A national oceanographic institute runs a fleet of free-drifting profiling floats and is tendering for a series that covers the deep ocean. Most floats in service stop at 2000 m, so the warming and freshening of the water below goes unmeasured. The institute needs a float that sinks to 6000 m, records conductivity, temperature and depth (CTD) as it rises, sends the profile by satellite, fixes its position and sinks again. It works alone for years and is seldom recovered.

The institute supplies the CTD: a titanium cylinder 62 mm in diameter and 552 mm long, 2.8 kg, 8 to 14 V, RS-232. A four-pin connector stands out of its side 24 mm from the closed end. Technicians must be able to change the CTD, adjust the ballast and start the float without opening the pressure hull. Floats travel by air and sea freight, so any lithium cells must have passed the UN 38.3 transport tests. Two people launch each one from a ship of opportunity.

Bids are compared on price per float, so the series has to suit small batches.

| Need | Target or limit |
|---|---|
| Quantity | 80 a year |
| Working depth | 6000 m; all that the sea's pressure reaches holds to 6600 m |
| Mass with CTD | 30 kg at most |
| Shipping room, antenna fitted | 850 x 650 x 450 mm |
| Endurance | 100 full-depth profiles, one every ten days |
| Rising speed | about 10 cm/s |
| Antenna tip in calm water | at least 200 mm above the surface |
| Shallower seabed | approach within 5 m without landing |
| Handling jolts | 2 g |
| Price with CTD | under €60,000 |

## Design

**What 613 bar does to the layout**

At 6000 m the sea stands at about 613 bar. The float must displace its own weight almost exactly, then change its volume against that pressure. Hull weight comes first, since each kilogram costs a litre of displacement.

I compare spheres 330 mm across at 7000 m, 716 bar. Titanium worked at 640 MPa needs 71.6 x 165 / (2 x 640) = 9.2 mm of wall and weighs about 13 kg. A bought borosilicate sphere with a 12 mm wall holds 3.8 L of glass, 8.5 kg, and is rated for 7000 m. Glass wins on mass and price, and radio passes through it. In return, nothing may load it at a point or shake it.

The CTD could hang upright below the sphere. Shell 350, CTD 552 and antenna 270 add up to 1172 mm, against 850 allowed. I lay it across the bottom instead, with its axis 228 mm below the sphere's centre, where it is also the keel. The float is then 732 mm high, and about 580 by 382 mm in plan.

**Moving oil against the sea**

To rise, oil goes from a reservoir in the hull to a rubber bladder outside. A full ascent takes about 340 mL by my estimate; more is needed to lift the antenna clear. I fill 640 mL, of which 600 can be pumped.

A single-stroke piston is simple, but 600 mL from a 60 mm bore needs 212 mm of stroke and 61.3 MPa x 2827 mm² = 173 kN. That screw drive won't fit beside the batteries. A small plunger making many strokes will: 6 mm diameter and 4 mm stroke give 113 mm³ a turn, or 0.75 mL/s at 400 rpm unloaded. Its force at 6000 m is 1.73 kN.

An eccentric with 2 mm throw drives it through a roller and a hardened tappet. Peak torque is 1.73 kN x 2 mm = 3.5 N m, about 3.8 with friction. The rms over a turn is half the peak, about 1.9 with friction. The motor gives 0.18 N m at 7 A; through 14:1 at 80% that is 2.0 N m continuously, and 4.3 at the 15 A trip. The gearhead is good for 6. I design the plunger drive for 1.9 kN, which the shaft's two bearings share as 0.98 and 0.92 kN. The smaller, a 6000, has a dynamic rating of about 4.6 kN.

A relief valve on the plunger's chamber opens at 660 bar, above the sea at full depth and below the 690 bar of the weakest bought part, the ball valve. Fully open it lets 675 bar build up. At that pressure the 6 mm bore in the 16 mm wide steel cylinder sees about 90 MPa of hoop stress, before the rise at the cross bores. I therefore choose 42CrMo4.

Two ball checks direct the flow. The hull is held at 69 kPa absolute, too little to fill the plunger reliably, so a small gear pump feeds the inlet at up to 3 bar. Its ideal torque is under 1 mN m, and its motor gives 5.

A three-way ball valve joins the bladder to the pump or to the reservoir. A solenoid valve would draw current for as long as it is held; ball friction holds for nothing. The valve needs about 2 N m, which its gearmotor gives continuously, with 3 at its peak. It turns only at the surface, where the hull's vacuum draws the oil back.

**Filling a sphere without touching it**

The pump's motor stands on the hull's axis. Five battery packs surround it and leave the front open for valve and plumbing. Above them an annular polyurethane reservoir lies in a polypropylene tray round the motor, and an aluminium deck carries the electronics.

The chassis stands on five rubber pads. Three sit in rubber forks bonded to the glass, which hold it level yet let it ride up as the glass shrinks. Five foam blocks on the deck press it down: 28 x 18 mm x 0.11 MPa x 5 x sin 40° = 178 N, about twice its weight. The pump stands on four rubber mounts, so its pressure tube has a loop, and a flexible hose runs on to the hull fitting.

Each of the four hull ports has a titanium washer with an O-ring in each face, on a ground flat. The halves meet glass on glass. The vacuum holds them with 32 kPa over the 306 mm bore, 2.35 kN; butyl and tape seal the seam.

**Outside the glass**

Two LDPE shell halves take the knocks. An HDPE cowling below them houses the bladder and carries the CTD in two acetal clamps. The CTD dips into a window in the cowling and clears the bladder's rim by 9 mm. Trim plates go on two studs at the cowling's back. A cutout lets a magnet reach the reed switch that starts the float.

For the seabed I weigh an acoustic altimeter against 3 m of wire rope. The altimeter needs another port, more power and more money. The rope weighs about 100 g in water; as it settles on the bed the float loses that weight and hovers. But a float set to reach 6000 m still lacks about half of the 340 mL at 3000 m, which makes it some 170 g heavy, and it would land there. The controller is therefore to carry a depth chart in flash memory, not in the model yet, with a value for each arc minute: 21,600 x 10,800 x 2 bytes = 0.47 GB. It reads the chart at each fix, and pumps oil out on the way down until the float is only about 50 g heavy at the charted bed. That weight changes by 340 / 6 = 57 g per 1000 m, so a chart that is 500 m out leaves the float 22 to 78 g heavy at the bed, which the rope can still take off. Where the bed lies deeper than 6000 m, the controller starts the ascent at 6000 m, by the CTD's pressure reading. The rope is stowed as a coil whose ties dissolve.

**Making eighty a year**

The price rules out injection tools. Both shell halves are vacuum formed over one plug, which asks for draft and a common form. The cowling is turned from HDPE pipe. Flat plates are laser cut, or milled where they need pockets. Titanium fittings are turned. Bladder, forks and pads are compression moulded in simple tools. Crankcase and cylinder are milled; crankshaft, tappet and plunger are turned and ground. Sphere, valve, gearmotors, bearings, relief valve, hoses and packs are bought, the packs with their transport tests.

**Leads, assembly and service**

Leads from below lie in open notches round the deck, so they go in with their plugs on. The small plugs of the 15 V motors, the CTD, the modem and the 3.3 V modules differ in pin count, so none of these fits a socket that would harm its device.

Pump and valve are tested on the base plate before the packs go in. The chassis is held over the rim while its hose is joined, then lowered. The oil circuit is evacuated and filled through a port at the open front. Then the hull is closed and evacuated; the shell follows, then the cowling with the CTD already on it. Changing the CTD takes four clamp screws and one plug.

**Check against the brief**

- Quantity: the processes suit 80 a year; the hours per float are to be worked out.
- Depth: not yet shown. The bought parts' lowest rating is 690 bar, against about 675 at 6600 m. The made fittings and the cylinder's pulsation life are to be tested.
- Mass: met. My ceiling is 27 kg; displacement points to about 24.9. Two people would launch some 12.5 kg each, but handles or a sling point have yet to be added to the model.
- Shipping room: met, 732 x 580 x 382 mm.
- Endurance: to be tested. Pumping takes 62 W x 680 s = 42 kJ, the CTD 14 kJ, and I allow 10 for the rest. Five packs hold 9 MJ, enough for 136 dives. Four would leave only 9% for cold cells. That counts 340 mL; all 600 pumped at full depth take 74 kJ and leave 91 dives, so the controller must pump in steps on the way up, to a budget still to be worked out.
- Rising speed: to be tested at sea.
- Antenna: to be tested. The tip stands 270 mm above the shell, 260 when leaning, and full oil should lift the float by some 200 g.
- Seabed: to be tested. The controller dives by the chart, which keeps the float's weight at the bed under the rope's 100 g while the bed it comes down on lies within 500 m of the charted depth; a bed more than about 880 m shallower would still be landed on, which stays open and calls for a heavier rope or the altimeter. The 3 m rope fits the limit; hovering is to be tested, also over a bed well short of 6000 m and over one several hundred metres shallower than charted.
- Jolts: upright, the foam's 178 N and the chassis's weight hold it down at 2 g. Lying down, the foam alone only just equals 2 g, so it needs more area; the rest is to be tested.
- CTD, ballast and start from outside: met for the CTD (four screws, one plug) and the ballast (two nuts). The magnet must act across about 27 mm, which is to be tested.
- Transport tests: to be shown by the packs' supplier.
- Price: not costed; quotes for 80 are to be summed against €60,000. The glass hull, the shared forming plug, the pipe cowling, the rope and the bought drives serve it.

Three more weak spots remain. The CTD's overhang makes the float lean about 15 degrees, the price of the height it saves. Whether the CTD and the satellite link bear that is still to be asked of the institute; if not, weight must move to the back. The pump motor's continuous torque is only about 5% above the need at full depth, so its heating is to be worked out; a higher gear ratio would ease it. The deck's rim is narrow between its windows and lead notches, so it needs a press test, and a thicker plate if it bends.

design.py (build123d, millimetres) builds the pieces and their assembly, and ends with product, the parts list, where each made piece names the folder of its shop programs. Its other words: bodies: what moves as one, the first standing still; joins: how the copies of a body hold; joints: a tree, each at 0 in the pose drawn; holds_by: the pair that keeps a setting, or hand, or load; couples: gears, screws, belts and cables; followers: pushed along until they touch; springs: their two ends; cables: drawn only; order: each copy with the way it comes from, and how far; show: about six seconds of the product at work; yearly: how many are made in a year; spec: the ratings, loads, sizes and flows of such a product; drives: what moves each axis; balances: it walks, flies, swims or balances; unit: two parts of one bought reducer or screw. Part 1 of 4:

FILE: design.py
"""Deep-ocean profiling float for 6000 m: a glass sphere in a polyethylene shell, a buoyancy pump inside, a CTD for a keel."""
import math

from build123d import *


UP = (Align.CENTER, Align.CENTER, Align.MIN)
DOWN = (Align.CENTER, Align.CENTER, Align.MAX)
PITCH = {2: 0.4, 3: 0.5, 4: 0.7, 5: 0.8, 6: 1}
CLEAR = {2: 2.4, 3: 3.4, 4: 4.5, 5: 5.5, 6: 6.6}
FINE = 1  # pitch of the M8, M10 and M12 threads on fittings

# Names that end in _H are heights above the sphere's centre; azimuths run from +x toward +y.
CENTRE = 285

# Glass sphere and its ports
GLASS_R, CAVITY_R, RIM_CHAMFER = 165, 153, 0.5
PORT_FLAT, GLASS_HOLE, PORT_BORE, PORT_LEAN = 164.3, 15, 12.1, 18
SLEEVE_D, SLEEVE_L = 14.7, 10  # keeps the stem off the glass, whose hole closes by 0.2 at depth
BULKHEAD_AZ, VACUUM_AZ = 90, 210
WASHER_D, WASHER_T, SEAT_D, SEAT_T = 29, 4, 26, 4
GLASS_RING, GLASS_GROOVE, GLASS_GROOVE_DEPTH = (20, 2), (20, 25.4), 1.55  # O-ring on the ground flat
STEM_RING, STEM_GROOVE, STEM_GROOVE_DEPTH = (15, 1.5), (15, 19), 1.15  # face seal under the fitting's head, shut in by metal on metal
STEM_D, STEM_L, STEM_THREAD, HEAD_D, HEAD_FLATS = 12, 32, 16, 26, 22  # M12x1
OIL_HEAD, VACUUM_HEAD, ANTENNA_HEAD, VACUUM_BORE = 18, 12, 6, 3
BUNG_D, BUNG_L, BUNG_PLAIN, BUNG_HEAD, BUNG_FLATS, BUNG_TAP = 6, 10, 2.5, (17, 5), (14, 3.5), 12  # the vacuum port's M6 plug
BUNG_RING, BUNG_GROOVE, BUNG_SHANK = (9, 1.5), (9, 13), 3.5  # face seal under its head
OIL_BORE, OIL_BORE_DEPTH = 4, 34
BOND_D, BOND_T, BOND_PLAY, BOND_SUNK = 16, 1.5, 0.2, 1  # the bladder's M10 bonded seal, and the spot face that centres it
BULKHEAD_D, PLUG_GRIP = 15.5, 0.97  # the rubber plugs are moulded under size
BUTYL_HALF, BUTYL_T, BUTYL_SQUEEZED, TAPE_HALF, TAPE_T = 12, 1.5, 1.25, 25, 0.4

# Shell
SHELL_R, SHELL_WALL, FLANGE_R, FLANGE_ROOT = 175, 6, 191, 2
COLLAR_R, COLLAR_H, COLLAR_DRAFT, COLLAR_ROOT, COLLAR_CROWN = 104.5, 177, 6, 6, 9
UPPER_OPENING, LOWER_OPENING = 156, 188  # the lower collar passes over the bladder
BOLT_R, BOLT_AZ = 184, [69, 159, 249, 339]
FLOOD_D, FLOOD_RIM, FLOOD_EL, FLOOD_AZ = 8, 10, -22, range(0, 360, 45)
SLOT_AZ, SLOT_EL, SLOT_L, SLOT_W = 242, -30.5, 68, 5
LAMP_AZ, LAMP_EL, LAMP_HOLE = 257, 10, 7
TIE_AZ, TIE_EL, TIE_HOLE, TIE_SPAN, CTD_CABLE = 22, 14, 5, 9, 7
LOW_TIE_AZ, LOW_TIE_H = 52, -190  # a second tie, on the cowling
CUSHION_D, CUSHION_T, CUSHION_EL = 20, 5, 35
PEG_AZ, PEG_R, PEG_D, PEG_HOLE, PEG_FOOT = (70, 155), 128, 11.6, 12, (24, 2)  # two keys on the glass, in upright holes at the back of the lower shell

# Antenna
MAST_D, MAST_BORE, MAST_L, MAST_PLAY = 9, 5, 255, 0.1
SOCKET_D, SOCKET_TOP, SOCKET_DEPTH = 16, 26, 22
HEADER_L, HEADER_RING, HEADER_GROOVE, HEADER_GROOVE_DEPTH, FEED_D, FEED_OUT = 4, (5, 1), (5, 7.6), 0.75, 4, 6  # the element's glass-sealed header and M4 feed
CAP_D, CAP_SLEEVE, CAP_FLARE_D, CAP_L, CAP_RIM, CAP_DEPTH = 12, 40, 40, 59, 2, 43

# Cowling
COWL_R, COWL_TOP_H, RIM_R, RIM_T = 122, -137, 126, 5
COWL_WALL, COWL_SEAT = 7, 234  # the bore, and the seat for the ring
COWL_ROWS_H, COWL_SCREW, COWL_PILOT, COWL_CLEAR = (-149, -166), (3.5, 22), 2.6, 3.8
COWL_AZ = [0, 45, 80, 135, 180, 225, 270, 315]  # the pair at the back is out of step, so that the keel fits one way only
RING_TOP_H, RING_L, COWL_PLAY = -141, 32, 0.5
COLLAR_LANDS, COLLAR_STEP_H = (209, 212), -157  # milled on the lower collar, one for each row of screws, up to a shoulder for the ring
MAGNET_AZ, MAGNET_W, MAGNET_DEPTH, MAGNET_CORNER = 112.5, 36, 38, 3  # cutout for the start magnet
WINDOW_HALF, WINDOW_RISE, WINDOW_END = 73, 37, 21
FLOOR_T, RECESS_D, RECESS_DEPTH, DRAIN_D, DRAIN_R = 9, 210, 5, 24, 36
WIRE_D, WIRE_START, WIRE_PITCH, WIRE_TURNS, EYE_AT = 3, 70, 3.4, 6, (62, -14)  # 3 m of rope
WIRE_TIE_R, WIRE_TIE_AZ, WIRE_TIE_HOLE = (65, 96), (135, 315), 5

# Trim, on two studs at the back of the cowling. A plate weighs 63 g in water and a shim 10 g, and the studs take 15 mm of them.
# Their number is set in the ballast tank: the float is neutral at the surface with 400 mL of oil out, and the other 200 mL lift the antenna clear.
TRIM_AZ, TRIM_H, TRIM_SIZE, TRIM_CORNER, TRIM_PITCH = 90, -238, (40, 80), 5, 50
TRIM_T, TRIM_COUNT, SHIM_T, SHIM_COUNT = 3, 1, 0.5, 1

# CTD and its clamps
CTD_Y, CTD_H, CTD_D, CTD_END = -133, -228, 62, 175
CASE_L, END_CAP, NOSE_L, NOSE_CONE, GUARD_L, GUARD_D, GUARD_WALL = 312, 16, 35, 22, 205, 50, 2
CAP_SCREW_D, CAP_SCREW_AT, CAP_SCREW_PROUD = 6, 8, 1
GUARD_SLOT, GUARD_PITCH, GUARD_FIRST, HOLDER_D, HOLDER_L, CASE_RING = (39, 11), 49, 32, 40, 48, 4
FLOW_D, FLOW_AZ, FLOW_OUT, FLOW_IN = 14, 45, 45, 33
PLUG_D, PLUG_L, PLUG_FROM_END = 30, 60, 24  # connector at the back of the case
CLAMP_X, CLAMP_W, CLAMP_HALF, CLAMP_BOLT, CLAMP_BAND, CLAMP_EAR, CLAMP_GAP, CLAMP_ROOT = 84, 13, 48, 41, 6, 15, 0.5, 3.5
SADDLE_EAR, SADDLE_HALF, SADDLE_BACK = 25, 32, 66
TOE_AZ, TOE_T, TOE_X, TOE_HALF, TOE_SCREW, BACKER_W, BACKER_T = 320, 8, 25, 22, 12, 24, 5  # the saddle's toe and its backer, square to the cowling's wall
DISC_STACK = (5.2, 10, 2.3)  # four DIN 2093 A 10 in series, 3 long when free: 310 N, and 260 when the plastics shrink by 0.13 at depth

BLADDER_R, BLADDER_HALF, BLADDER_WALL, BLADDER_LIP_R, BLADDER_BOSS = 79, 24, 2.5, 90.5, (40, 6)
SEAM_LAP, SEAM_CORNER, SEAM_KEY_D, SEAM_KEYS = 8, 2, 3, 36  # the rim that is vulcanised round both lips and through them
RIB_R, RIB_W, RIB_HIGH, RIB_DRAFT, RIB_COUNT = (10, 54), 4, 3, 15, 6
BUTTON_D, BUTTON_T, BUTTON_SUNK = 16, 2, 0.5
BSTEM_D, BSTEM_L, BSTEM_FLANGE, BSTEM_BORE, BSTEM_FLATS = 20, 14, (30, 2), 5, (17, 6)

# Chassis
PLATE_R, PLATE_H, BASE_T, DECK_T = 118, 86, 5, 2  # outer faces of base plate and deck
PAD_AZ, PAD_IN, PAD_W, PAD_HIGH, PAD_LIP, PAD_SQUEEZE = [49.5, 130.5, 211.5, 270, 328.5], 106, 20, 21, 3, 0.2
FORK_PADS, FORK_CHEEK, FORK_BRIDGE, FORK_ROOM, FORK_PLAY, FORK_LEAD = (0, 2, 4), 6, 5, 2, 0.4, 2  # forks on the glass round three of these pads
DECK_PAD_W, DECK_PAD_HIGH, DECK_PAD_EL, DECK_PAD_GAP, DECK_FOAM = 30, 17, 40, 6, (28, 18, 8)
POST_R, POST_D, POST_AZ, POST_TAP = 111, 10, [9, 63, 117, 171, 225, 315], 17
DECK_POST_D, SPIGOT_D, SPIGOT_HOLE = 11, 8, 8.2
STOP_R, STOP_D, STOP_L = 61, 8, 10  # nylon stops between the packs' inner corners
PACK_R, PACK_AZ, PACK_SIDE, PACK_CORNER, PACK_L, PACK_PLAY = 90, [342, 36, 90, 144, 198], 68, 17, 124, 0.5
HOOP_R, HOOP_T, HOOP_OPEN, HOOP_SPACER = (104, 133), 4, (230, 310), 15  # the battery ring
BASE_POCKET, SHELF_POCKET, SHELF_T, SHELF_R, PACK_FOAM, FOAM_GAP = 2, 7.5, 10, 132, (40, 40, 5), 3.5
LINER_T, LINER_LAP = 2, 2  # rubber under each pack, which reaches over the edge of the base plate's window
BASE_BORE, BASE_WINDOW, BASE_WINDOW_R, BASE_FRONT, BASE_FRONT_Y = 74, (46, 58, 12), 85, (44, 32, 8), -59
SHELF_BORE, SHELF_WINDOW, SHELF_WINDOW_AT = 100, (56, 40, 8), (-7, -76)
MOTOR_HOLE, DECK_WINDOW_R, DECK_WINDOW_W, DECK_BAR, DECK_CORNER = 46, 101, 112, 68, 8
LEAD_HOLE, LEAD_NECK, LEAD_NOTCH = 7, 6, 8  # open to the rim, so that a lead is laid in with its plug on
GROMMET_D, GROMMET_BORE, GROMMET_LIP, GROMMET_SLIT = 10, 4.5, 1, 0.3
LEAD_AZ = {"reed": 111, "primer": 234, "bubble": 241, "lamp": 248, "return switch": 286, "pump switch": 294, "valve": 302}
REED_R, REED_AZ, REED_D, REED_L, REED_OUT = 92, 117, 8, 44, 30  # M8x1 barrel
LAMP_R, LAMP_H, LAMP_SEAT, TAB_T, TAB_W, TAB_FOOT, TAB_DROP, TAB_SCREWS = 133, 24, 5.2, 1.5, 20, 17, 24, [(-11.5, -5), (-11.5, 5)]
DRIER_D, DRIER_T, DRIER_AT = 40, 14, (-19, -87)

# Reservoir and its tray: inner and outer radius, depth, corner, root, wall. Its thin top turns inside out into its bottom, which carries all the ports.
# It has room for 685 mL. Of the 640 that are filled in, 600 can be pumped: 40 stay in the folds at the seams, beside the ribs and in the lines.
TRAY, TRAY_LIPS = (27, 102, 35, 7, 1, 2), (MOTOR_HOLE / 2, PLATE_R)
BAG, BAG_LIPS, BAG_FILM, FORM_DRAFT = (34, 95, 15.5, 8, 0.5, 1), (28.5, 100.5), 0.6, 3  # both weld seams are 4.3 wide
BAG_RIB, BAG_SPOKE_R, BAG_SPOKES, BAG_RING_R, BAG_RIB_ROOM = (1.2, 2, 8), (42, 78), 8, 80, 7  # width, height and draft of the floor's ribs, and where they run
SPOUT_D, SPOUT_L, SPOUT_FLANGE, SPOUT_CROWN, SPOUT_SLOT, SPOUT_NUT_ROOM = 6, 14, 11, 2, 2, 14  # M6 bulkhead ports
RETURN_AT, SPILL_AT, FILL_AT = (14, -66), (-21, -77), (0, -80)

# Pump; z = 0 is the plunger's axis, which points along -y
FOOT_T, FOOT_SIZE, FOOT_Y, FOOT_WINDOW, CASE_SCREW = 3, (92, 68), -4, 44, 22
ISOLATOR_D, ISOLATOR_L, ISOLATOR_AT = 15, 8, [(38, 22), (-38, 22), (-38, -30), (38, -30)]
CASE_HALF, CASE_NOSE, CASE_BOTTOM, CASE_TOP, CASE_CORNER, NOSE_W, NOSE_ROOT = 30, -45, -19, 17, 5, 35, 6.5
CASE_BORE, CASE_FLOOR, CASE_DRAIN, CASE_TAP = 48, -9, 21, 12
# The crankcase holds no oil: all three bearings are shielded (2Z) and greased for life, and the tappet's crown is greased at assembly
LOW_BEARING, TOP_BEARING, ROLLER = (10, 26, 8), (17, 35, 10), (17, 40, 12)  # 6000, 6003, 6203
THROW, CRANK_SHOULDER, CRANK_COLLAR, JOURNAL_Z, BEARING_GRIP = 2, 12, 20, 9, 0.01
END_FLOAT = 0.2  # both outer rings slide in H7 seats, and each stops the crank one way
DRIVE_D, DRIVE_DEPTH, DRIVE_LEAD, KEY_W, KEY_TOP, KEY_DEPTH = 8, 16, 0.8, 3, 5.4, 12  # DIN 6885 key
MOUNT_TOP, MOUNT_T, MOUNT_BOSS, MOUNT_RELIEF, MOUNT_WEB, MOUNT_PLAY = 27, 6, 44, 32, 4, 0.04
GEAR_PILOT, GEAR_CIRCLE, GEAR_HEAD_ROOM, GEAR_RATIO = 22, 28, 6, 14
GEAR_D, GEAR_L, MOTOR_D, MOTOR_L, ENCODER_D, ENCODER_L, TERMINAL_R, MOTOR_SPIGOT = 38, 48, 40, 71, 24, 10, 15, 20
TAPPET_D, TAPPET_L, TAPPET_FLOOR, TAPPET_BORE, TAPPET_PLAY = 16, 18, 3.5, 13, 0.05
PLUNGER_D, PLUNGER_L, PLUNGER_HEAD, PLUNGER_PLAY, QUENCH_ROOT = 6, 38.5, (12.5, 2.5), 0.03, 0.8
BUSH_D, BUSH_L = 18, 15  # ISO 3547 wrapped bush for the tappet
GLAND_D, GLAND_L, GLAND_NOSE, GLAND_PLAY = 22, 6, 1, 0.04
SEAL_D, SEAL_L, CUP_L, CUP_HEEL, CUP_LIP, CUP_GRIP, BACKUP_L = 9, 3.9, 2.6, 1, 0.45, 0.1, 1.25  # the plunger's seal, its back-up ring and their pocket
BLOCK_SIDE, BLOCK_L, BLOCK_BOLT, BLOCK_FLANGE, BLOCK_W = 35, 38, 12, 10, 16
BORE_DEPTH, INLET_AT = 21, 19  # the plunger stops 2 short of the bore's end, and 1.4 short of the reamer's
OIL_WAY, PORT_D, PORT_DEPTH, PORT_TAP = 2.5, 10, 12, 9.5  # M10x1 ports
COPPER_RING = (5.2, 8.9, 1)  # DIN 7603 A 5 x 9, centred by the port's bore; the valve body's nose presses it on the floor
CHECK_GAP, CHECK_NOSE_D, CHECK_THREAD, CHECK_NECK, CHECK_POCKET, CHECK_ROOM, CHECK_WAY = 1.5, 8.5, 9.5, 8.4, 4, 5, 2
BALL_SEAT_L, BALL_SEAT_GRIP = 2.5, 0.02
CHECK_D, CHECK_FLATS, CHECK_HEX, BALL_D, BALL_LIFT, RELIEF = 17, 14, 7, 3, 0.5, 2
SAFETY_SWIVEL, SAFETY_FLATS, SAFETY_L, SAFETY_WAY, SAFETY_POPPET, SAFETY_LIFT = (14, 8), 11, 26, 1.2, (3, 16), 1  # the relief valve, under the cylinder
RETURN_SPRING = {"wire": 1.4, "outer": 12, "active_coils": 5, "free_length": 23}
CHECK_SPRING = {"wire": 0.2, "outer": 2.8, "active_coils": 5, "free_length": 3.8}

# Oil lines: 1/8 inch pressure tube and microbore hose in ferrule fittings, and 4 x 6 hose on barbs
TUBE_D, TUBE_WALL, TUBE_BEND, TUBE_LOOP_Y, TUBE_LOOP, TUBE_RUN_H = 3.175, 0.9, 10, -126, 50, -104
MICRO_D, MICRO_BORE, MICRO_BEND, MICRO_LOOP, MICRO_FRONT = 5, 2, 25, 60, -55  # DN2 hose and its loop
CRIMP_D, CRIMP_AT = 8, (12, 28)
NIPPLE_D, NIPPLE_PITCH, NIPPLE_L, NIPPLE_NECK, NUT_THREAD = 7.94, 1.27, 10, 6.2, 7.5  # 5/16-20 UN end of a 1/8 inch twin-ferrule fitting
TUBE_SOCKET, TUBE_DEPTH, FERRULE_D, FERRULE_ANGLE = 3.25, 6.4, 4.9, 40  # its socket, and the cone that closes the ferrule onto the tube
HOSE_D, HOSE_BORE, BARB_D, BARB_L, HOSE_GRIP, HOSE_ARCH_H = 6, 4, 4.2, 12, 10, 8
BARB_RIDGE, BARB_TIP, BARB_CONE, RETURN_RUN_H, RETURN_BEND = 4.7, 3.6, 3, -5, 15
SPILL_AZ, SPILL_OUT, SPILL_JOG_H = 240, 35, (-42, -12)  # the relief valve's hose to the reservoir
PRIMER_AT, PRIMER_PORTS, PRIMER_T, PRIMER_AXIS, PRIMER_SCREWS = (-40, -64), 8, 25, 13, [(-10, -2), (10, -2)]
FILTER_D, FILTER_L, FEED_HOSE_L = 16, 25, 30

# Valve drive; z = 0 is the axis of the valve's side ports
VALVE_AT, VALVE_HALF, VALVE_LOW, VALVE_NECK, VALVE_ELBOW, VALVE_BARB = (40, -78), 14, -16, 1.5, 28, 6
VALVE_SCREWS, STEM_TOP, SPINDLE_D, SPINDLE_FLAT, VALVE_SWING = [(-9, -9), (9, -9)], 24, 6, 2.5, 180
BRACKET_W, BRACKET_T, BRACKET_SHELF, BRACKET_TOP, BRACKET_ROOT, BRACKET_SCREW = 40, 8, 4, 39.5, 4.5, 12
COUPLING_D, COUPLING_Z, COUPLING_L, CAM_T, SET_SCREWS, SET_D = 16, 15, 19.5, 4.5, (4.5, 12), 5
CAM_BASE, CAM_NOSE, CAM_REACH = 9, 4, 10.5
VMOTOR_D, VMOTOR_L, VMOTOR_PILOT, VMOTOR_SCREW, SUNK_HEAD = 25, 50, 8, 8.5, 6.8
SWITCH_SIZE, SWITCH_FACE, SWITCH_FREE, SWITCH_HOLES = (12.8, 6.5, 5.8), 11, 9.7, [(-3.25, 16), (3.25, 16)]

# Electronics; the power board lies behind the motor and the controller in front of it
BOARD_HALF, BOARD_IN, BOARD_OUT, BOARD_CHAMFER, BOARD_T, SPACER_L = 70, 23, 80, 10, 1.6, 7
BOARD_HOLES, BOARD_HOLE = [(-63, 28), (63, 28), (63, 63), (-63, 63), (0, 28)], 3.2
XH_PINS, XH_PITCH = (2, 3, 4, 5, 6, 8), 2.5  # JST XH; each supply has a pin count of its own, so that no lead fits a socket that would harm it
SOCKET_KINDS = {"XT30": (10.2, 5.2, 16.5), "VH2": (7.9, 8.5, 16.5), **{f"XH{pins}": (XH_PITCH * pins + 2.4, 5.8, 9.8) for pins in XH_PINS}}  # with plugs
POWER_PINS = {"VH2": (1.98, 0.55, 1.7), "XT30": (2.5, 0, 2.7)}  # x, y and hole
SOCKETS = {
    "pack 1": ("VH2", 32, 70), "pack 2": ("VH2", 16, 70), "pack 3": ("VH2", 0, 70), "pack 4": ("VH2", -16, 70), "pack 5": ("VH2", -32, 70),
    "pump": ("XT30", 46, 29), "reed": ("XH2", -48, 70), "power link": ("XH8", -22, 29),
    "primer": ("XH3", -48, -70), "bubble": ("XH4", -33, -70), "lamp": ("XH2", -18, -70),
    "return switch": ("XH2", 20, -70), "pump switch": ("XH2", 32, -70), "valve": ("XH3", 46, -70),
    "gps": ("XH4", -46, -29), "control link": ("XH8", -22, -29), "encoder": ("XH4", 14, -29), "ctd": ("XH5", 30, -29), "modem": ("XH6", 49, -29),
    "radio": ("XH4", -58, -46)}
MODEM, GPS, RADIO = (62, (45, 41, 13)), (-44, (30, 24, 9)), (-80, (33, 24, 9))  # x on the deck and size
MODULE_EAR, MODULE_EAR_T = 4, 2

# Heights and places that follow from the sizes
BASE_TOP_H = BASE_T - PLATE_H
PACK_H = BASE_TOP_H - BASE_POCKET + LINER_T
SHELF_H = PACK_H + PACK_L + FOAM_GAP - SHELF_POCKET
DECK_H = PLATE_H - DECK_T
CAGE_POST_L, DECK_POST_L = SHELF_H - BASE_TOP_H - HOOP_SPACER - HOOP_T, DECK_H - TRAY[5] - SHELF_H - SHELF_T
BAG_H = DECK_H - TRAY[2] + TRAY[5] + BAG[2]
SPOUT_H = BAG_H - BAG[2] + BAG[5]
HOSE_TOP_H = SPOUT_H - SPOUT_L - BARB_L + HOSE_GRIP
BAG_TOP = (*[size + way * (BAG[5] - BAG_FILM) for size, way in zip(BAG, (1, -1, -1, -1, 1))], BAG_FILM)
PUMP_H = BASE_TOP_H + ISOLATOR_L + FOOT_T - CASE_BOTTOM
BOARD_H = PLATE_H + SPACER_L
CRANK_BOTTOM, CRANK_TOP = CASE_FLOOR - LOW_BEARING[2], JOURNAL_Z + TOP_BEARING[2]
LOW_SEAT, LOW_FLOOR, TOP_SEAT = LOW_BEARING[1], CRANK_BOTTOM - END_FLOAT, TOP_BEARING[1]
SEAL_Z = GLAND_L / 2 + GLAND_NOSE
TAPPET_Y = -ROLLER[1] / 2
SPRING_Y = TAPPET_Y - TAPPET_FLOOR - PLUNGER_HEAD[1]
GLAND_Y = CASE_NOSE + GLAND_L / 2
RETURN_FITTED = SPRING_Y - GLAND_Y
CHECK_NOSE = CHECK_GAP + PORT_DEPTH - COPPER_RING[2]
CHECK_ROOF = CHECK_GAP + PORT_DEPTH - CHECK_ROOM
FERRULE_L = (FERRULE_D - TUBE_SOCKET) / 2 / math.tan(math.radians(FERRULE_ANGLE / 2))
BALL_SEATED = math.sqrt(BALL_D**2 - CHECK_WAY**2) / 2
SPRING_ON_BALL = math.sqrt(BALL_D**2 - (CHECK_SPRING["outer"] - 2 * CHECK_SPRING["wire"]) ** 2) / 2
CHECK_FITTED = CHECK_ROOM - BALL_SEATED - SPRING_ON_BALL
FEED_AT, VALVE_RETURN_AT = (PRIMER_AT[0] - PRIMER_PORTS, PRIMER_AT[1]), (VALVE_AT[0], VALVE_AT[1] + VALVE_ELBOW)
BAG_PORTS = [FEED_AT, RETURN_AT, SPILL_AT, FILL_AT]
SAFETY_H = PUMP_H - BLOCK_SIDE / 2 - CHECK_GAP
PRIMER_HOSE_H = BASE_TOP_H + PRIMER_T + BARB_L - HOSE_GRIP
INLET_HOSE_H = PUMP_H + BLOCK_SIDE / 2 + CHECK_GAP + CHECK_HEX + BARB_L - HOSE_GRIP
RETURN_HOSE_H = PUMP_H + VALVE_BARB + BARB_L - HOSE_GRIP
FILTER_H = PRIMER_HOSE_H + FEED_HOSE_L + BARB_L - HOSE_GRIP
COWL_L = CENTRE + COWL_TOP_H - RIM_T
BOLT_CIRCLE = [(x, y) for x in (-CASE_SCREW, CASE_SCREW) for y in (-CASE_SCREW, CASE_SCREW)]
BLOCK_BOLTS = [(x, z) for x in (-BLOCK_BOLT, BLOCK_BOLT) for z in (-BLOCK_BOLT, BLOCK_BOLT)]
BRACKET_FEET = [(VALVE_HALF + BRACKET_T / 2, y) for y in (-BRACKET_SCREW, BRACKET_SCREW)]
SWITCH_SCREWS = [(x, side * y) for side in (-1, 1) for x, y in SWITCH_HOLES]
BOARD_SCREWS = [(x, side * y) for side in (1, -1) for x, y in BOARD_HOLES]
MODEM_SCREWS = [(MODEM[0] + side * (MODEM[1][0] / 2 + MODULE_EAR), 0) for side in (-1, 1)]
MODULE_SCREWS = MODEM_SCREWS + [(x, side * (size[1] / 2 + MODULE_EAR)) for x, size in (GPS, RADIO) for side in (-1, 1)]


def polar(r, azimuth):
    return r * math.cos(math.radians(azimuth)), r * math.sin(math.radians(azimuth))


def radial(azimuth, elevation=0):
    level, rise = polar(1, elevation)
    return Vector(*polar(level, azimuth), rise)


def facing(azimuth, elevation, r, h=0):
    """A place at r from the point h on the hull's axis, with z pointing outward and x level."""
    return Plane(radial(azimuth, elevation) * r + Vector(0, 0, h), radial(azimuth + 90), radial(azimuth, elevation)).location


def shifted(origin, points):
    return [(origin[0] + x, origin[1] + y) for x, y in points]


def stepped(z, *steps, edge=0.5, bore=False, floor=None):
    """The outline (diameter, z) of steps given as (diameter, end), with a lead-in on each proud corner; a blind bore ends square at its floor."""
    way, outline = -1 if bore else 1, []
    for k, (d, end) in enumerate(steps):
        first, last = (not 0 <= n < len(steps) or way * (d - steps[n][0]) > 2 * edge + 0.2 for n in (k - 1, k + 1))
        outline += [(d - 2 * way * edge, z), (d, z + edge)] if first and z != floor else [(d, z)]
        outline += [(d, end - edge), (d - 2 * way * edge, end)] if last and end != floor else [(d, end)]
        z = end
    return outline


def half(outline):
    """Half the section of a round piece, between its outline and the axis."""
    with BuildSketch(Plane.XZ) as sketch:
        Polygon((0, outline[0][1]), *[(d / 2, z) for d, z in outline], (0, outline[-1][1]), align=None)
    return sketch.sketch


def band(inner, outer, z0, z1):
    """Half the section of a ring or groove."""
    with BuildSketch(Plane.XZ) as sketch:
        Polygon((inner / 2, z0), (outer / 2, z0), (outer / 2, z1), (inner / 2, z1), align=None)
    return sketch.sketch


def hexagon(flats, z):
    with BuildSketch(Plane.XY.offset(z)) as sketch:
        RegularPolygon(flats / 2, 6, major_radius=False)
    return sketch.sketch


def spanner_flats(flats, z):
    """What is milled off a round head for a spanner."""
    with BuildSketch(Plane.XY.offset(z)) as sketch:
        with Locations((0, flats), (0, -flats)):
            Rectangle(2 * flats, flats)
    return sketch.sketch


def pilot_depth(d, depth):
    return depth + 3 * PITCH[d]


def tapped(d, depth):
    """A blind tapped hole at each current location."""
    Cylinder(d / 2, depth, align=DOWN, mode=Mode.SUBTRACT)
    Cylinder((d - PITCH[d]) / 2, pilot_depth(d, depth), align=DOWN, mode=Mode.SUBTRACT)


def tube_socket():
    """The seat of a pressure tube and its ferrule at each current location."""
    CounterSinkHole(TUBE_SOCKET / 2, FERRULE_D / 2, TUBE_DEPTH, FERRULE_ANGLE)


def bent(corners, radius):
    """Straight runs and arcs through the corners, as (start, end) and (start, middle, end)."""
    corners, runs = [Vector(p) for p in corners], []
    here = corners[0]
    for before, corner, after in zip(corners, corners[1:], corners[2:]):
        a, b = (corner - before).normalized(), (after - corner).normalized()
        turn = math.radians(a.get_angle(b))
        if turn > 0.01:
            leg = radius * math.tan(turn / 2)
            middle = corner + (b - a).normalized() * radius * (1 / math.cos(turn / 2) - 1)
            runs += [(here, corner - a * leg), (corner - a * leg, middle, corner + b * leg)]
            here = corner + b * leg
    return [run for run in runs + [(here, corners[-1])] if (run[-1] - run[0]).length > 1e-6]


def make_pipe(corners, radius, d, bore=0):
    with BuildPart() as pipe:
        with BuildLine() as way:
            for run in bent(corners, radius):
                Line(*run) if len(run) == 2 else ThreePointArc(*run)
        with BuildSketch(Plane(corners[0], z_dir=Vector(corners[1]) - Vector(corners[0]))):
            Circle(d / 2)
            if bore:
                Circle(bore / 2, mode=Mode.SUBTRACT)
        sweep(path=way.wire())
    return pipe.part


# ---------------------------------------------------------------- pressure hull
OIL_PORT = facing(0, -90, PORT_FLAT)
TOP_PORTS = [facing(0, 90, PORT_FLAT), facing(VACUUM_AZ, 90 - PORT_LEAN, PORT_FLAT), facing(BULKHEAD_AZ, 90 - PORT_LEAN, PORT_FLAT)]
SEAT_Z = CAVITY_R - SEAT_T - PORT_FLAT

PORT_WASHER = stepped(0, (WASHER_D, WASHER_T), edge=0.3)
SEAT_SLEEVE = stepped(0, (SLEEVE_D, SEAT_T + SLEEVE_L))
OIL_FITTING = stepped(-STEM_L - NIPPLE_L, (NIPPLE_D, -STEM_L), (STEM_D, 0), (HEAD_D, OIL_HEAD), edge=0.7)
VACUUM_PORT = stepped(-STEM_L, (STEM_D, 0), (HEAD_D, VACUUM_HEAD), edge=0.7)
VACUUM_PLUG = stepped(-BUNG_L, (BUNG_D, 0), BUNG_HEAD, edge=0.6)
ANTENNA_BASE = stepped(-STEM_L, (STEM_D, 0), (HEAD_D, ANTENNA_HEAD), (SOCKET_D, SOCKET_TOP), edge=0.7)
ANTENNA_CAP = [(CAP_D, 0), (CAP_D, CAP_SLEEVE), (CAP_FLARE_D, CAP_L - CAP_RIM), (CAP_FLARE_D, CAP_L)]
HEADER_Z = SOCKET_TOP - SOCKET_DEPTH
MAST_Z = HEADER_Z + HEADER_L


def make_hemisphere(way, ports):
    with BuildPart() as glass:
        with BuildSketch(Plane.XZ):
            Circle(GLASS_R)
            Circle(CAVITY_R, mode=Mode.SUBTRACT)
            Polygon((0, 0), (2 * GLASS_R, 0), (0, way * 2 * GLASS_R), align=None, mode=Mode.INTERSECT)
            chamfer(vertices().sort_by_distance((CAVITY_R, 0))[0], RIM_CHAMFER)
        revolve()
        with Locations(*ports):
            Cylinder(WASHER_D, WASHER_T, align=UP, mode=Mode.SUBTRACT)
            Cylinder(GLASS_HOLE / 2, STEM_L, align=DOWN, mode=Mode.SUBTRACT)
    return glass.part


def seam_section(thickness, reach):
    """Half the section of a wrap on the equator, which thins out toward its edges."""
    foot = math.sqrt(GLASS_R**2 - reach**2)
    with BuildSketch(Plane.XZ) as sketch:
        with BuildLine():
            ThreePointArc((foot, -reach), (GLASS_R, 0), (foot, reach))
            ThreePointArc((foot + TAPE_T, -reach), (GLASS_R + thickness, 0), (foot + TAPE_T, reach))
            Line((foot, reach), (foot + TAPE_T, reach))
            Line((foot, -reach), (foot + TAPE_T, -reach))
        make_face()
    return sketch.sketch


def make_butyl_strip():
    with BuildPart() as strip:
        revolve(seam_section(BUTYL_T, BUTYL_HALF))
    return strip.part


def make_seam_tape():
    with BuildPart() as tape:
        revolve(seam_section(BUTYL_SQUEEZED + TAPE_T, TAPE_HALF))
        revolve(seam_section(BUTYL_SQUEEZED, BUTYL_HALF), mode=Mode.SUBTRACT)
    return tape.part


def make_port_washer():
    with BuildPart() as washer:
        revolve(half(PORT_WASHER))
        Hole(PORT_BORE / 2)
        revolve(band(*STEM_GROOVE, WASHER_T - STEM_GROOVE_DEPTH, WASHER_T), mode=Mode.SUBTRACT)
        revolve(band(*GLASS_GROOVE, 0, GLASS_GROOVE_DEPTH), mode=Mode.SUBTRACT)
    return washer.part


def make_port_seat():
    """Spreads the nut's load on the inside of the glass; its sleeve centres the stem in the hole."""
    with BuildPart() as seat:
        Cylinder(SEAT_D / 2, SEAT_T, align=UP)
        with Locations((0, 0, SEAT_T - CAVITY_R)):
            Sphere(CAVITY_R, mode=Mode.INTERSECT)
        revolve(half(SEAT_SLEEVE))
        Hole(PORT_BORE / 2)
    return seat.part


def make_oil_fitting():
    with BuildPart() as fitting:
        revolve(half(OIL_FITTING))
        revolve(band(NIPPLE_NECK, NIPPLE_D, -STEM_L - RELIEF, -STEM_L), mode=Mode.SUBTRACT)
        extrude(spanner_flats(HEAD_FLATS, OIL_HEAD), -OIL_HEAD / 2, mode=Mode.SUBTRACT)
        Hole(OIL_WAY / 2)
        with Locations(Pos(Z=-STEM_L - NIPPLE_L) * Rot(X=180)):
            tube_socket()
        with Locations((0, 0, OIL_HEAD)):
            Hole((BOND_D + BOND_PLAY) / 2, BOND_SUNK)
            Hole(PORT_D / 2, BOND_SUNK + PORT_TAP)
            Hole((PORT_D - FINE) / 2, BOND_SUNK + PORT_DEPTH)
            Hole(OIL_BORE / 2, OIL_BORE_DEPTH)
    return fitting.part


def make_vacuum_port():
    with BuildPart() as port:
        revolve(half(VACUUM_PORT))
        extrude(spanner_flats(HEAD_FLATS, VACUUM_HEAD), -VACUUM_HEAD / 2, mode=Mode.SUBTRACT)
        Hole(VACUUM_BORE / 2)
        with Locations((0, 0, VACUUM_HEAD)):
            tapped(BUNG_D, BUNG_TAP)
            Hole(CLEAR[BUNG_D] / 2, BUNG_SHANK)
        revolve(band(*BUNG_GROOVE, VACUUM_HEAD - STEM_GROOVE_DEPTH, VACUUM_HEAD), mode=Mode.SUBTRACT)
    return port.part


def make_vacuum_plug():
    with BuildPart() as plug:
        revolve(half(VACUUM_PLUG))
        extrude(spanner_flats(BUNG_FLATS[0], BUNG_HEAD[1]), -BUNG_FLATS[1], mode=Mode.SUBTRACT)
    return plug.part


def make_antenna_base():
    with BuildPart() as base:
        revolve(half(ANTENNA_BASE))
        extrude(spanner_flats(HEAD_FLATS, ANTENNA_HEAD), 2 - ANTENNA_HEAD, mode=Mode.SUBTRACT)
        Hole((FEED_D + MAST_PLAY) / 2)
        with Locations((0, 0, SOCKET_TOP)):
            Hole((MAST_D + MAST_PLAY) / 2, SOCKET_DEPTH)
    return base.part


def make_antenna_mast():
    with BuildPart() as mast:
        revolve(band(MAST_BORE, MAST_D, 0, MAST_L))
    return mast.part


def make_antenna_cap():
    with BuildPart() as cap:
        revolve(half(ANTENNA_CAP))
        Cylinder((MAST_D + MAST_PLAY) / 2, CAP_DEPTH, align=UP, mode=Mode.SUBTRACT)
    return cap.part


def make_antenna_element():
    """A coaxial dipole on a glass-sealed header, which the sea presses onto the socket's floor. It is potted solid in the mast and cap, and these bear no pressure difference."""
    with BuildPart() as element:
        revolve(half(stepped(-STEM_L - FEED_OUT, (FEED_D, HEADER_Z), (MAST_D, MAST_Z), (MAST_BORE - MAST_PLAY, MAST_Z + MAST_L), edge=0.2)))
        revolve(band(*HEADER_GROOVE, HEADER_Z, HEADER_Z + HEADER_GROOVE_DEPTH), mode=Mode.SUBTRACT)
    return element.part


def make_bulkhead():
    with BuildPart() as bulkhead:
        revolve(half(stepped(-STEM_L, (STEM_D, 0), (BULKHEAD_D, 20))))
        extrude(hexagon(HEAD_FLATS, 0), 8)
    return bulkhead.part


def make_bulkhead_plug():
    """The moulded right-angle end of the CTD cable, with its locking sleeve."""
    with BuildPart() as plug:
        revolve(half(stepped(10, (21, 22), (16, 33), edge=1)))
        revolve(band(0, PLUG_GRIP * BULKHEAD_D, 10, 20), mode=Mode.SUBTRACT)
        with Locations((0, 0, 27)):
            Cone(5.5, 4.5, 18, rotation=(90, 0, 0), align=UP)
    return plug.part


# ---------------------------------------------------------------- shell
COWL_SCREWS = [facing(azimuth, 0, COWL_R, h) for h in COWL_ROWS_H for azimuth in COWL_AZ]
FLOOD_HOLES = [facing(azimuth, FLOOD_EL, SHELL_R) for azimuth in FLOOD_AZ]
TIE = facing(TIE_AZ, TIE_EL, SHELL_R)
LOW_TIE = facing(LOW_TIE_AZ, 0, COWL_R, LOW_TIE_H)
PEGS = [polar(PEG_R, azimuth) for azimuth in PEG_AZ]
COLLAR_SEATS = list(zip(COLLAR_LANDS, (COLLAR_STEP_H, RING_TOP_H)))
TIE_HOLES, LOW_TIE_HOLES = ([tie * Pos(side * TIE_SPAN / 2, 0) for side in (-1, 1)] for tie in (TIE, LOW_TIE))


def collar_radius(h):
    return COLLAR_R + (COLLAR_H - abs(h)) * math.tan(math.radians(COLLAR_DRAFT))


def shell_section(inset, way):
    """Half the section of all that lies under a shell half's outside, or inset from it."""
    slant = inset / math.cos(math.radians(COLLAR_DRAFT))
    with BuildSketch(Plane.XZ) as sketch:
        Circle(SHELL_R - inset)
        Polygon((0, 0), (collar_radius(0) - slant, 0), (collar_radius(COLLAR_H - inset) - slant, COLLAR_H - inset), (0, COLLAR_H - inset), align=None)
        with Locations((0, SHELL_WALL - inset)):
            Rectangle(1.5 * FLANGE_R, SHELL_R, align=(Align.MIN, Align.MAX))
        with Locations((0, -2 * SHELL_WALL)):
            Rectangle(2 * FLANGE_R, 2 * SHELL_R, align=(Align.MIN, Align.MIN), mode=Mode.INTERSECT)
        corners = vertices().filter_by(lambda v: 1 < v.X < FLANGE_R).sort_by(Axis.Y)
        for corner, radius in zip(corners, (FLANGE_ROOT + inset, COLLAR_ROOT + inset, COLLAR_CROWN - inset)):
            fillet(vertices().sort_by_distance(corner)[0], radius)
    return sketch.sketch if way > 0 else sketch.sketch.mirror(Plane.XY)


def make_shell_half(way, opening):
    with BuildPart() as shell:
        revolve(shell_section(0, way))
        revolve(shell_section(SHELL_WALL, way), mode=Mode.SUBTRACT)
        Cylinder(FLANGE_R, 4 * SHELL_R, mode=Mode.INTERSECT)
        Hole(opening / 2)
        with Locations(*[polar(BOLT_R, azimuth) for azimuth in BOLT_AZ]):
            Hole(CLEAR[6] / 2)
    return shell.part


def make_upper_shell():
    blank = make_shell_half(1, UPPER_OPENING)
    with BuildPart() as shell:
        add(blank)
        with Locations(facing(LAMP_AZ, LAMP_EL, SHELL_R)):
            Hole(LAMP_HOLE / 2, 2 * SHELL_WALL)
        with Locations(*TIE_HOLES):
            Hole(TIE_HOLE / 2, 2 * SHELL_WALL)
    return shell.part


def make_lower_shell():
    blank = make_shell_half(-1, LOWER_OPENING)
    with BuildPart() as shell:
        add(blank)
        for d, h in COLLAR_SEATS:
            revolve(band(d, COWL_SEAT, -COLLAR_H, h), mode=Mode.SUBTRACT)
        with Locations(*PEGS):
            Hole(PEG_HOLE / 2)
        with Locations(*FLOOD_HOLES):
            CounterSinkHole(FLOOD_D / 2, FLOOD_RIM / 2, 2 * SHELL_WALL, 90)
        with Locations(*COWL_SCREWS):
            Hole(COWL_PILOT / 2, COWL_SCREW[1] + SHELL_WALL)
        with BuildSketch(Plane(facing(SLOT_AZ, SLOT_EL, SHELL_R))):
            SlotOverall(SLOT_L, SLOT_W, rotation=90)
        extrude(amount=-2 * SHELL_WALL, mode=Mode.SUBTRACT)
    return shell.part


def make_shell_key():
    """Rubber, bonded to the glass; the two keep the sphere from turning in its shell. z = 0 is the equator."""
    with BuildPart() as key:
        for d, reach in ((PEG_FOOT[0], GLASS_R + PEG_FOOT[1]), (PEG_D, SHELL_R)):
            Cylinder(d / 2, SHELL_R, align=DOWN)
            with Locations((-PEG_R, 0)):
                Sphere(reach, rotation=(0, 0, 90), mode=Mode.INTERSECT)
        with Locations((-PEG_R, 0)):
            Sphere(GLASS_R, rotation=(0, 0, 90), mode=Mode.SUBTRACT)
    return key.part


def make_tie(wall):
    """Drawn tight through a wall and round the CTD cable."""
    span, back = TIE_SPAN / 2, -wall - 0.8
    with BuildPart() as tie:
        with BuildSketch(Plane.XZ):
            with Locations((0, (back + CTD_CABLE + 1) / 2)):
                RectangleRounded(TIE_SPAN + 1.2, CTD_CABLE + 2.2 - back, 1.6)
                RectangleRounded(TIE_SPAN - 1.2, CTD_CABLE - 0.2 - back, 0.4, mode=Mode.SUBTRACT)
        extrude(amount=1.7, both=True)
        with Locations((-span, 0, CTD_CABLE)):
            Box(5, 6, 5, align=UP)
    return tie.part


def make_cable_tie():
    """The tie on the shell keeps its tail."""
    loop, span = make_tie(SHELL_WALL), TIE_SPAN / 2
    with BuildPart() as tie:
        add(loop)
        with BuildLine() as tail:
            ThreePointArc((-span, 0, CTD_CABLE + 4), (-span, 12, 30), (-span, 33, 49))
        with BuildSketch(Plane(tail.line @ 0, (1, 0, 0), tail.line % 0)):
            Rectangle(1.2, 3.4)
        sweep(path=tail.line)
    return tie.part


# ---------------------------------------------------------------- cowling, CTD, bladder
COWL_INSIDE = 2 * (COWL_R - COWL_WALL)
COWL_BOTTOM_H, RING_BOTTOM_H = COWL_TOP_H - COWL_L, RING_TOP_H - RING_L
COWL_OUTSIDE = [(2 * COWL_R, COWL_BOTTOM_H), (2 * COWL_R, COWL_TOP_H)]
COWL_BORE = stepped(COWL_BOTTOM_H, (COWL_INSIDE, RING_BOTTOM_H), (COWL_SEAT, COWL_TOP_H), bore=True, floor=COWL_BOTTOM_H)
COWL_RING = [(COWL_SEAT - COWL_PLAY, RING_BOTTOM_H), (COWL_SEAT - COWL_PLAY, RING_TOP_H)]
COWL_RING_BORE = stepped(RING_BOTTOM_H, (COLLAR_LANDS[0] + COWL_PLAY, COLLAR_STEP_H - COWL_PLAY), (COLLAR_LANDS[1] + COWL_PLAY, RING_TOP_H), bore=True, floor=RING_BOTTOM_H)
TOE_HOLES = [(0, side * TOE_SCREW) for side in (-1, 1)]
TOE_SEATS = [facing(azimuth, 0, COWL_R, CTD_H) for azimuth in (TOE_AZ, 180 - TOE_AZ)]
TOE_FACE = Pos(-CLAMP_X, -CTD_Y) * facing(TOE_AZ, 0, COWL_R + TOE_T)
SADDLE_SCREWS = [seat * Pos(x, y) for seat in TOE_SEATS for x, y in TOE_HOLES]
CLAMP_BOLTS = [(x, CTD_H + z) for x in (-CLAMP_X, CLAMP_X) for z in (-CLAMP_BOLT, CLAMP_BOLT)]
EAR_HOLES = [Plane.XZ * Pos(0, z) for z in (-CLAMP_BOLT, CLAMP_BOLT)]
DRAINS = [polar(DRAIN_R, azimuth) for azimuth in range(45, 360, 90)]
WIRE_TIE_HOLES = [polar(r, azimuth) for azimuth in WIRE_TIE_AZ for r in WIRE_TIE_R]
TRIM_HOLES = [(0, side * TRIM_PITCH / 2) for side in (-1, 1)]
TRIM_SEAT = facing(TRIM_AZ, 0, COWL_R, TRIM_H)
TRIM_STUDS = [TRIM_SEAT * Pos(x, y) for x, y in TRIM_HOLES]
BLADDER_STEM = stepped(-BSTEM_L, (BSTEM_FLANGE[0], BSTEM_FLANGE[1] - BSTEM_L), (BSTEM_D, 0), (PORT_D, CHECK_THREAD), edge=0.6)
SEAM_KEY_R = BLADDER_LIP_R - SEAM_LAP / 2
BUTTON_Z = BLADDER_HALF + BUTTON_SUNK - BUTTON_T


def cowling_window():
    """An oval of four arcs."""
    reach, over = WINDOW_HALF - WINDOW_END, WINDOW_RISE - WINDOW_END
    x, z = polar(WINDOW_END, 90 - 2 * math.degrees(math.atan(over / reach)))
    x += reach
    with BuildSketch(Plane.XZ.offset(COWL_R)) as window:
        with BuildLine():
            for side in (-1, 1):
                ThreePointArc((-x, CTD_H + side * z), (0, CTD_H + side * WINDOW_RISE), (x, CTD_H + side * z))
                ThreePointArc((side * x, CTD_H - z), (side * WINDOW_HALF, CTD_H), (side * x, CTD_H + z))
        make_face()
    return window.sketch


def magnet_cutout(depth):
    with BuildSketch(Plane(facing(MAGNET_AZ, 0, COWL_R, COWL_TOP_H))) as cutout:
        RectangleRounded(MAGNET_W, 2 * depth, MAGNET_CORNER)
    return cutout.sketch


def make_cowling():
    with BuildPart() as cowling:
        revolve(half(COWL_OUTSIDE))
        revolve(half(COWL_BORE), mode=Mode.SUBTRACT)
        extrude(cowling_window(), COWL_R / 2, dir=(0, 1, 0), mode=Mode.SUBTRACT)
        extrude(magnet_cutout(MAGNET_DEPTH), -COWL_R / 4, mode=Mode.SUBTRACT)
        with Locations(*COWL_SCREWS):
            Hole(COWL_CLEAR / 2, 2 * COWL_WALL)
        with Locations(*LOW_TIE_HOLES):
            Hole(TIE_HOLE / 2, 2 * COWL_WALL)
        with Locations(*TRIM_STUDS):
            Hole(CLEAR[6] / 2, 2 * COWL_WALL)
        with Locations(*SADDLE_SCREWS):
            Hole(CLEAR[5] / 2, 2 * COWL_WALL)
    return cowling.part


def make_cowling_ring():
    """Fills the gap between the lower collar and the cowling, and stands between their shoulders."""
    with BuildPart() as ring:
        revolve(half(COWL_RING))
        revolve(half(COWL_RING_BORE), mode=Mode.SUBTRACT)
        extrude(magnet_cutout(2 * MAGNET_DEPTH), -COWL_R / 4, mode=Mode.SUBTRACT)
        with Locations(*COWL_SCREWS):
            Hole(COWL_PILOT / 2, COWL_SCREW[1])
    return ring.part


def make_cowling_floor():
    with BuildPart() as floor:
        Cylinder(RIM_R, RIM_T, align=UP)
        Cylinder((COWL_INSIDE - COWL_PLAY) / 2, FLOOR_T, align=UP)
        Cylinder(RECESS_D / 2, RECESS_DEPTH, align=UP, mode=Mode.SUBTRACT)
        with Locations(*DRAINS):
            Hole(DRAIN_D / 2)
        with Locations(*WIRE_TIE_HOLES):
            Hole(WIRE_TIE_HOLE / 2)
        with Locations(EYE_AT):
            Hole(CLEAR[5] / 2)
    return floor.part

def make_bottom_wire():
    """Stowed as a flat coil under the floor; it drops when its ties dissolve."""
    ends = [(-1) ** k * (WIRE_START + k * WIRE_PITCH / 2) for k in range(2 * WIRE_TURNS + 1)]
    with BuildPart() as wire:
        with BuildLine() as coil:
            Line((WIRE_START, EYE_AT[1]), (WIRE_START, 0))
            for a, b in zip(ends, ends[1:]):
                ThreePointArc((a, 0), ((a + b) / 2, (a - b) / 2), (b, 0))
        with BuildSketch(Plane((WIRE_START, EYE_AT[1], 0), z_dir=(0, 1, 0))):
            Circle(WIRE_D / 2)
        sweep(path=coil.wire())
        with Locations((*EYE_AT, WIRE_D / 2)):
            Cylinder(WIRE_START - EYE_AT[0] + 0.5, 2, align=DOWN)
            Hole(CLEAR[5] / 2)
    return wire.part


def make_wire_tie():
    span, high = WIRE_TIE_R[1] - WIRE_TIE_R[0] - WIRE_TIE_HOLE + 2.2, FLOOR_T - RECESS_DEPTH + WIRE_D
    with BuildPart() as tie:
        with BuildSketch(Plane.YZ):
            RectangleRounded(span + 1, high + 2, 1.2)
            RectangleRounded(span - 1, high, 0.2, mode=Mode.SUBTRACT)
        extrude(amount=1.5, both=True)
    return tie.part


def make_trim(thickness):
    with BuildPart() as trim:
        with BuildSketch():
            RectangleRounded(*TRIM_SIZE, TRIM_CORNER)
        extrude(amount=thickness)
        with Locations(*TRIM_HOLES):
            Hole(CLEAR[6] / 2)
    return trim.part


def make_trim_weight():
    return make_trim(TRIM_T)


def make_trim_shim():
    return make_trim(SHIM_T)


def saddle_outline():
    with BuildSketch(Plane.YZ) as outline:
        with Locations((CLAMP_GAP, 0)):
            Rectangle(SADDLE_EAR, 2 * CLAMP_HALF, align=(Align.MIN, Align.CENTER))
            Rectangle(SADDLE_BACK - CLAMP_GAP, 2 * SADDLE_HALF, align=(Align.MIN, Align.CENTER))
        fillet(vertices().filter_by(lambda v: SADDLE_EAR < v.X < SADDLE_BACK - 1 and abs(v.Y) < CLAMP_BOLT), CLAMP_ROOT)
        Circle(CTD_D / 2, mode=Mode.SUBTRACT)
    return outline.sketch


def make_ctd_saddle():
    """x = 0 is the middle of the right-hand clamp, and y = z = 0 the CTD's axis; turned over, it serves on the left. Its toe is bolted square to the cowling's wall."""
    with BuildPart() as saddle:
        with Locations((CLAMP_W / 2, 0)):
            Box(TOE_X - CLAMP_W / 2, SADDLE_BACK, 2 * TOE_HALF, align=(Align.MIN, Align.MIN, Align.CENTER))
        split(bisect_by=Plane(TOE_FACE), keep=Keep.BOTTOM)
        extrude(saddle_outline(), CLAMP_W / 2, both=True)
        with Locations((-CLAMP_X, -CTD_Y)):
            Hole(COWL_R)
        with Locations(*EAR_HOLES):
            Hole(CLEAR[6] / 2)
        with Locations(*[TOE_FACE * Pos(x, y) for x, y in TOE_HOLES]):
            Hole(CLEAR[5] / 2, 2 * TOE_T)
    return saddle.part


def clamp_outline():
    with BuildSketch(Plane.YZ) as outline:
        Circle(CTD_D / 2 + CLAMP_BAND)
        Rectangle(2 * (CLAMP_EAR + CLAMP_GAP), 2 * CLAMP_HALF)
        with Locations((-CLAMP_GAP, 0)):
            Rectangle(CTD_D, 3 * CLAMP_HALF, align=(Align.MAX, Align.CENTER), mode=Mode.INTERSECT)
        fillet(vertices().filter_by(lambda v: v.X < -CLAMP_EAR and 1 < abs(v.Y) < CLAMP_BOLT), CLAMP_ROOT)
        Circle(CTD_D / 2, mode=Mode.SUBTRACT)
    return outline.sketch


def make_ctd_clamp():
    with BuildPart() as clamp:
        extrude(clamp_outline(), CLAMP_W / 2, both=True)
        with Locations(*EAR_HOLES):
            Hole(CLEAR[6] / 2)
    return clamp.part


def make_clamp_backer():
    """Gives the saddle's bolts a flat seat inside the cowling; z = 0 is its crown."""
    with BuildPart() as backer:
        Box(BACKER_W, 2 * TOE_HALF, BACKER_T, align=DOWN)
        with Locations((0, 0, -COWL_INSIDE / 2)):
            Cylinder(COWL_INSIDE / 2, 2 * CLAMP_HALF, rotation=(90, 0, 0), mode=Mode.INTERSECT)
        with Locations(*TOE_HOLES):
            Hole(CLEAR[5] / 2)
    return backer.part


# The CTD's parts lie along z, from the closed end of its case toward the sensors, with x upward.
GUARD_Z = CASE_L + NOSE_L
FLOW_Z = (CASE_L + 12, GUARD_Z + GUARD_L - 7)


def make_ctd_case():
    with BuildPart() as case:
        revolve(half(stepped(0, (CTD_D, CASE_L), edge=1)))
        for seam in (END_CAP, CASE_L - CASE_RING):
            revolve(band(CTD_D - 1, CTD_D, seam, seam + 0.6), mode=Mode.SUBTRACT)
        with Locations(*[facing(azimuth, 0, CTD_D / 2 + CAP_SCREW_PROUD, z) for azimuth in (0, 180) for z in (CAP_SCREW_AT, CASE_L - CAP_SCREW_AT)]):
            Cone(CAP_SCREW_D / 2, CAP_SCREW_D / 2 - 0.5, 2 * CAP_SCREW_PROUD, align=DOWN)
            Box(CAP_SCREW_D, 1, CAP_SCREW_PROUD / 2, align=DOWN, mode=Mode.SUBTRACT)
        with Locations((0, 0, PLUG_FROM_END)):
            Cylinder(BULKHEAD_D / 2, CTD_D / 2 + 15, rotation=(-90, 0, 0), align=UP)
    return case.part


def make_ctd_nose():
    with BuildPart() as nose:
        revolve(half([(CTD_D - 2, CASE_L), (CTD_D, CASE_L + 1), (CTD_D, GUARD_Z - NOSE_CONE), (GUARD_D, GUARD_Z)]))
        with Locations(facing(FLOW_AZ - 90, 0, 0, FLOW_Z[0])):
            Cylinder(9, FLOW_OUT - 10, align=UP)
    return nose.part


def make_ctd_guard():
    """The slotted cage, with the antifoulant holder in its end."""
    end = GUARD_Z + GUARD_L
    with BuildPart() as guard:
        revolve(band(GUARD_D - 2 * GUARD_WALL, GUARD_D, GUARD_Z, end))
        with BuildSketch(*[Plane(facing(azimuth, 0, 0, GUARD_Z)) for azimuth in (0, 60, 120)]):
            with Locations(*[(0, GUARD_FIRST + k * GUARD_PITCH) for k in range(4)]):
                SlotOverall(*GUARD_SLOT, rotation=90)
        extrude(amount=GUARD_D, both=True, mode=Mode.SUBTRACT)
        with Locations(*[facing(azimuth, 0, 0, GUARD_Z + 8) for azimuth in (30, 90, 150)]):
            Hole(3.5)
        revolve(half(stepped(end - HOLDER_L, (HOLDER_D, end - 4), (GUARD_D - GUARD_WALL, end - 1))))
    return guard.part


def make_ctd_cell():
    """Conductivity cell and thermistor duct."""
    with BuildPart() as cell:
        revolve(half(stepped(GUARD_Z, (22, GUARD_Z + 28), (16, GUARD_Z + GUARD_L - HOLDER_L), edge=2)))
    return cell.part


def make_ctd_flow_tube():
    way = [(FLOW_OUT - 10, FLOW_Z[0]), (FLOW_OUT, FLOW_Z[0]), (FLOW_OUT, GUARD_Z), (FLOW_IN, GUARD_Z + 90), (FLOW_IN, FLOW_Z[1])]
    run = make_pipe([(*polar(r, FLOW_AZ - 90), z) for r, z in way], 9, FLOW_D)
    with BuildPart() as tube:
        add(run)
        with Locations(facing(FLOW_AZ - 90, 0, GUARD_D / 2, FLOW_Z[1])):
            Cylinder(FLOW_D / 2 - 1, FLOW_D + 4, align=UP)
    return tube.part


def make_ctd_plug():
    """The cable's moulded end in its locking sleeve."""
    with BuildPart() as plug:
        revolve(half(stepped(2, (PLUG_D, PLUG_L - 12), (PLUG_D - 2, PLUG_L), edge=1)))
        Cylinder(PLUG_GRIP * BULKHEAD_D / 2, 15, align=UP, mode=Mode.SUBTRACT)
    return plug.part


def make_bladder_stem():
    with BuildPart() as stem:
        revolve(half(BLADDER_STEM))
        revolve(band(CHECK_NECK, PORT_D, 0, RELIEF), mode=Mode.SUBTRACT)
        extrude(spanner_flats(BSTEM_FLATS[0], 0), -BSTEM_FLATS[1], mode=Mode.SUBTRACT)
        Hole(BSTEM_BORE / 2)
    return stem.part


def bladder_section(grown):
    """Half the section of the room in a bladder half, or of its outside."""
    r, high = BLADDER_R + grown, BLADDER_HALF + grown
    with BuildSketch(Plane.XZ) as sketch:
        with BuildLine():
            Polyline((r, 0), (0, 0), (0, high), (r - high, high))
            RadiusArc((r - high, high), (r, 0), high)
        make_face()
    return sketch.sketch


def make_bladder_half():
    with BuildPart() as bladder:
        revolve(bladder_section(BLADDER_WALL))
        Cylinder(BLADDER_LIP_R, BLADDER_WALL, align=UP)
        revolve(bladder_section(0), mode=Mode.SUBTRACT)
        with PolarLocations(SEAM_KEY_R, SEAM_KEYS):
            Hole(SEAM_KEY_D / 2)
    return bladder.part


def make_bladder_seam():
    """Vulcanised round the lips of both halves and through their holes, so that the bladder is one piece of rubber, with no joint open to the sea."""
    with BuildPart() as seam:
        with BuildSketch(Plane.XZ):
            with Locations((BLADDER_LIP_R - SEAM_LAP, 0)):
                RectangleRounded(SEAM_LAP + BLADDER_WALL, 4 * BLADDER_WALL, SEAM_CORNER, align=(Align.MIN, Align.CENTER))
        revolve()
        Cylinder(BLADDER_LIP_R, 2 * BLADDER_WALL, mode=Mode.SUBTRACT)
        with PolarLocations(SEAM_KEY_R, SEAM_KEYS):
            Cylinder(SEAM_KEY_D / 2, 2 * BLADDER_WALL)
    return seam.part


def make_bladder_button():
    """Covers the stem's bore when the bladder is empty, so that the sea can't push the rubber into it."""
    with BuildPart() as button:
        Cylinder(BUTTON_D / 2, BUTTON_T, align=UP)
    return button.part


def make_bladder_bottom():
    """Moulded onto its button; the ribs keep ways open from the rim to the stem as it empties."""
    blank = make_bladder_half()
    with BuildPart() as bladder:
        add(blank)
        with BuildSketch(Plane.XY.offset(BLADDER_HALF)):
            with PolarLocations(sum(RIB_R) / 2, RIB_COUNT):
                SlotOverall(RIB_R[1] - RIB_R[0], RIB_W)
        extrude(amount=-RIB_HIGH, taper=RIB_DRAFT)
        with Locations((0, 0, BUTTON_Z)):
            Cylinder(BUTTON_D / 2, BUTTON_T, align=UP, mode=Mode.SUBTRACT)
    return bladder.part


def make_bladder_top():
    """Moulded onto its stem."""
    blank = make_bladder_half()
    with BuildPart() as bladder:
        add(blank)
        with Locations((0, 0, BLADDER_HALF)):
            Cone(BLADDER_BOSS[0] / 2 + 3, BLADDER_BOSS[0] / 2 - 3, BLADDER_BOSS[1], align=UP)
        revolve(half([(d, z + BSTEM_L + BLADDER_HALF) for d, z in BLADDER_STEM]), mode=Mode.SUBTRACT)
    return bladder.part


# ---------------------------------------------------------------- chassis and reservoir
POSTS = [polar(POST_R, azimuth) for azimuth in POST_AZ]
STOPS = [polar(STOP_R, azimuth) for azimuth in POST_AZ]
LEAD_WAYS = [Rot(Z=azimuth) * Pos(POST_R, 0) for azimuth in (*PACK_AZ, *LEAD_AZ.values())]
PACKS = [Rot(Z=azimuth) * Pos(PACK_R, 0) for azimuth in PACK_AZ]
BRACKET_SCREWS = shifted(VALVE_AT, BRACKET_FEET)
BASE_CLEAR = {5: POSTS, 4: BRACKET_SCREWS + STOPS, 3: shifted(PRIMER_AT, PRIMER_SCREWS)}
BASE_TAPPED = [*ISOLATOR_AT, DRIER_AT]
VALVE_HOLE, VMOTOR_HOLE = 18, 28
LAMP_SCREWS = [tuple((Rot(Z=LAMP_AZ) * Pos(LAMP_R + x, y)).position)[:2] for x, y in TAB_SCREWS]
CAGE_POST = stepped(-HOOP_T, (SPIGOT_D, 0), (POST_D, CAGE_POST_L), edge=0.2)
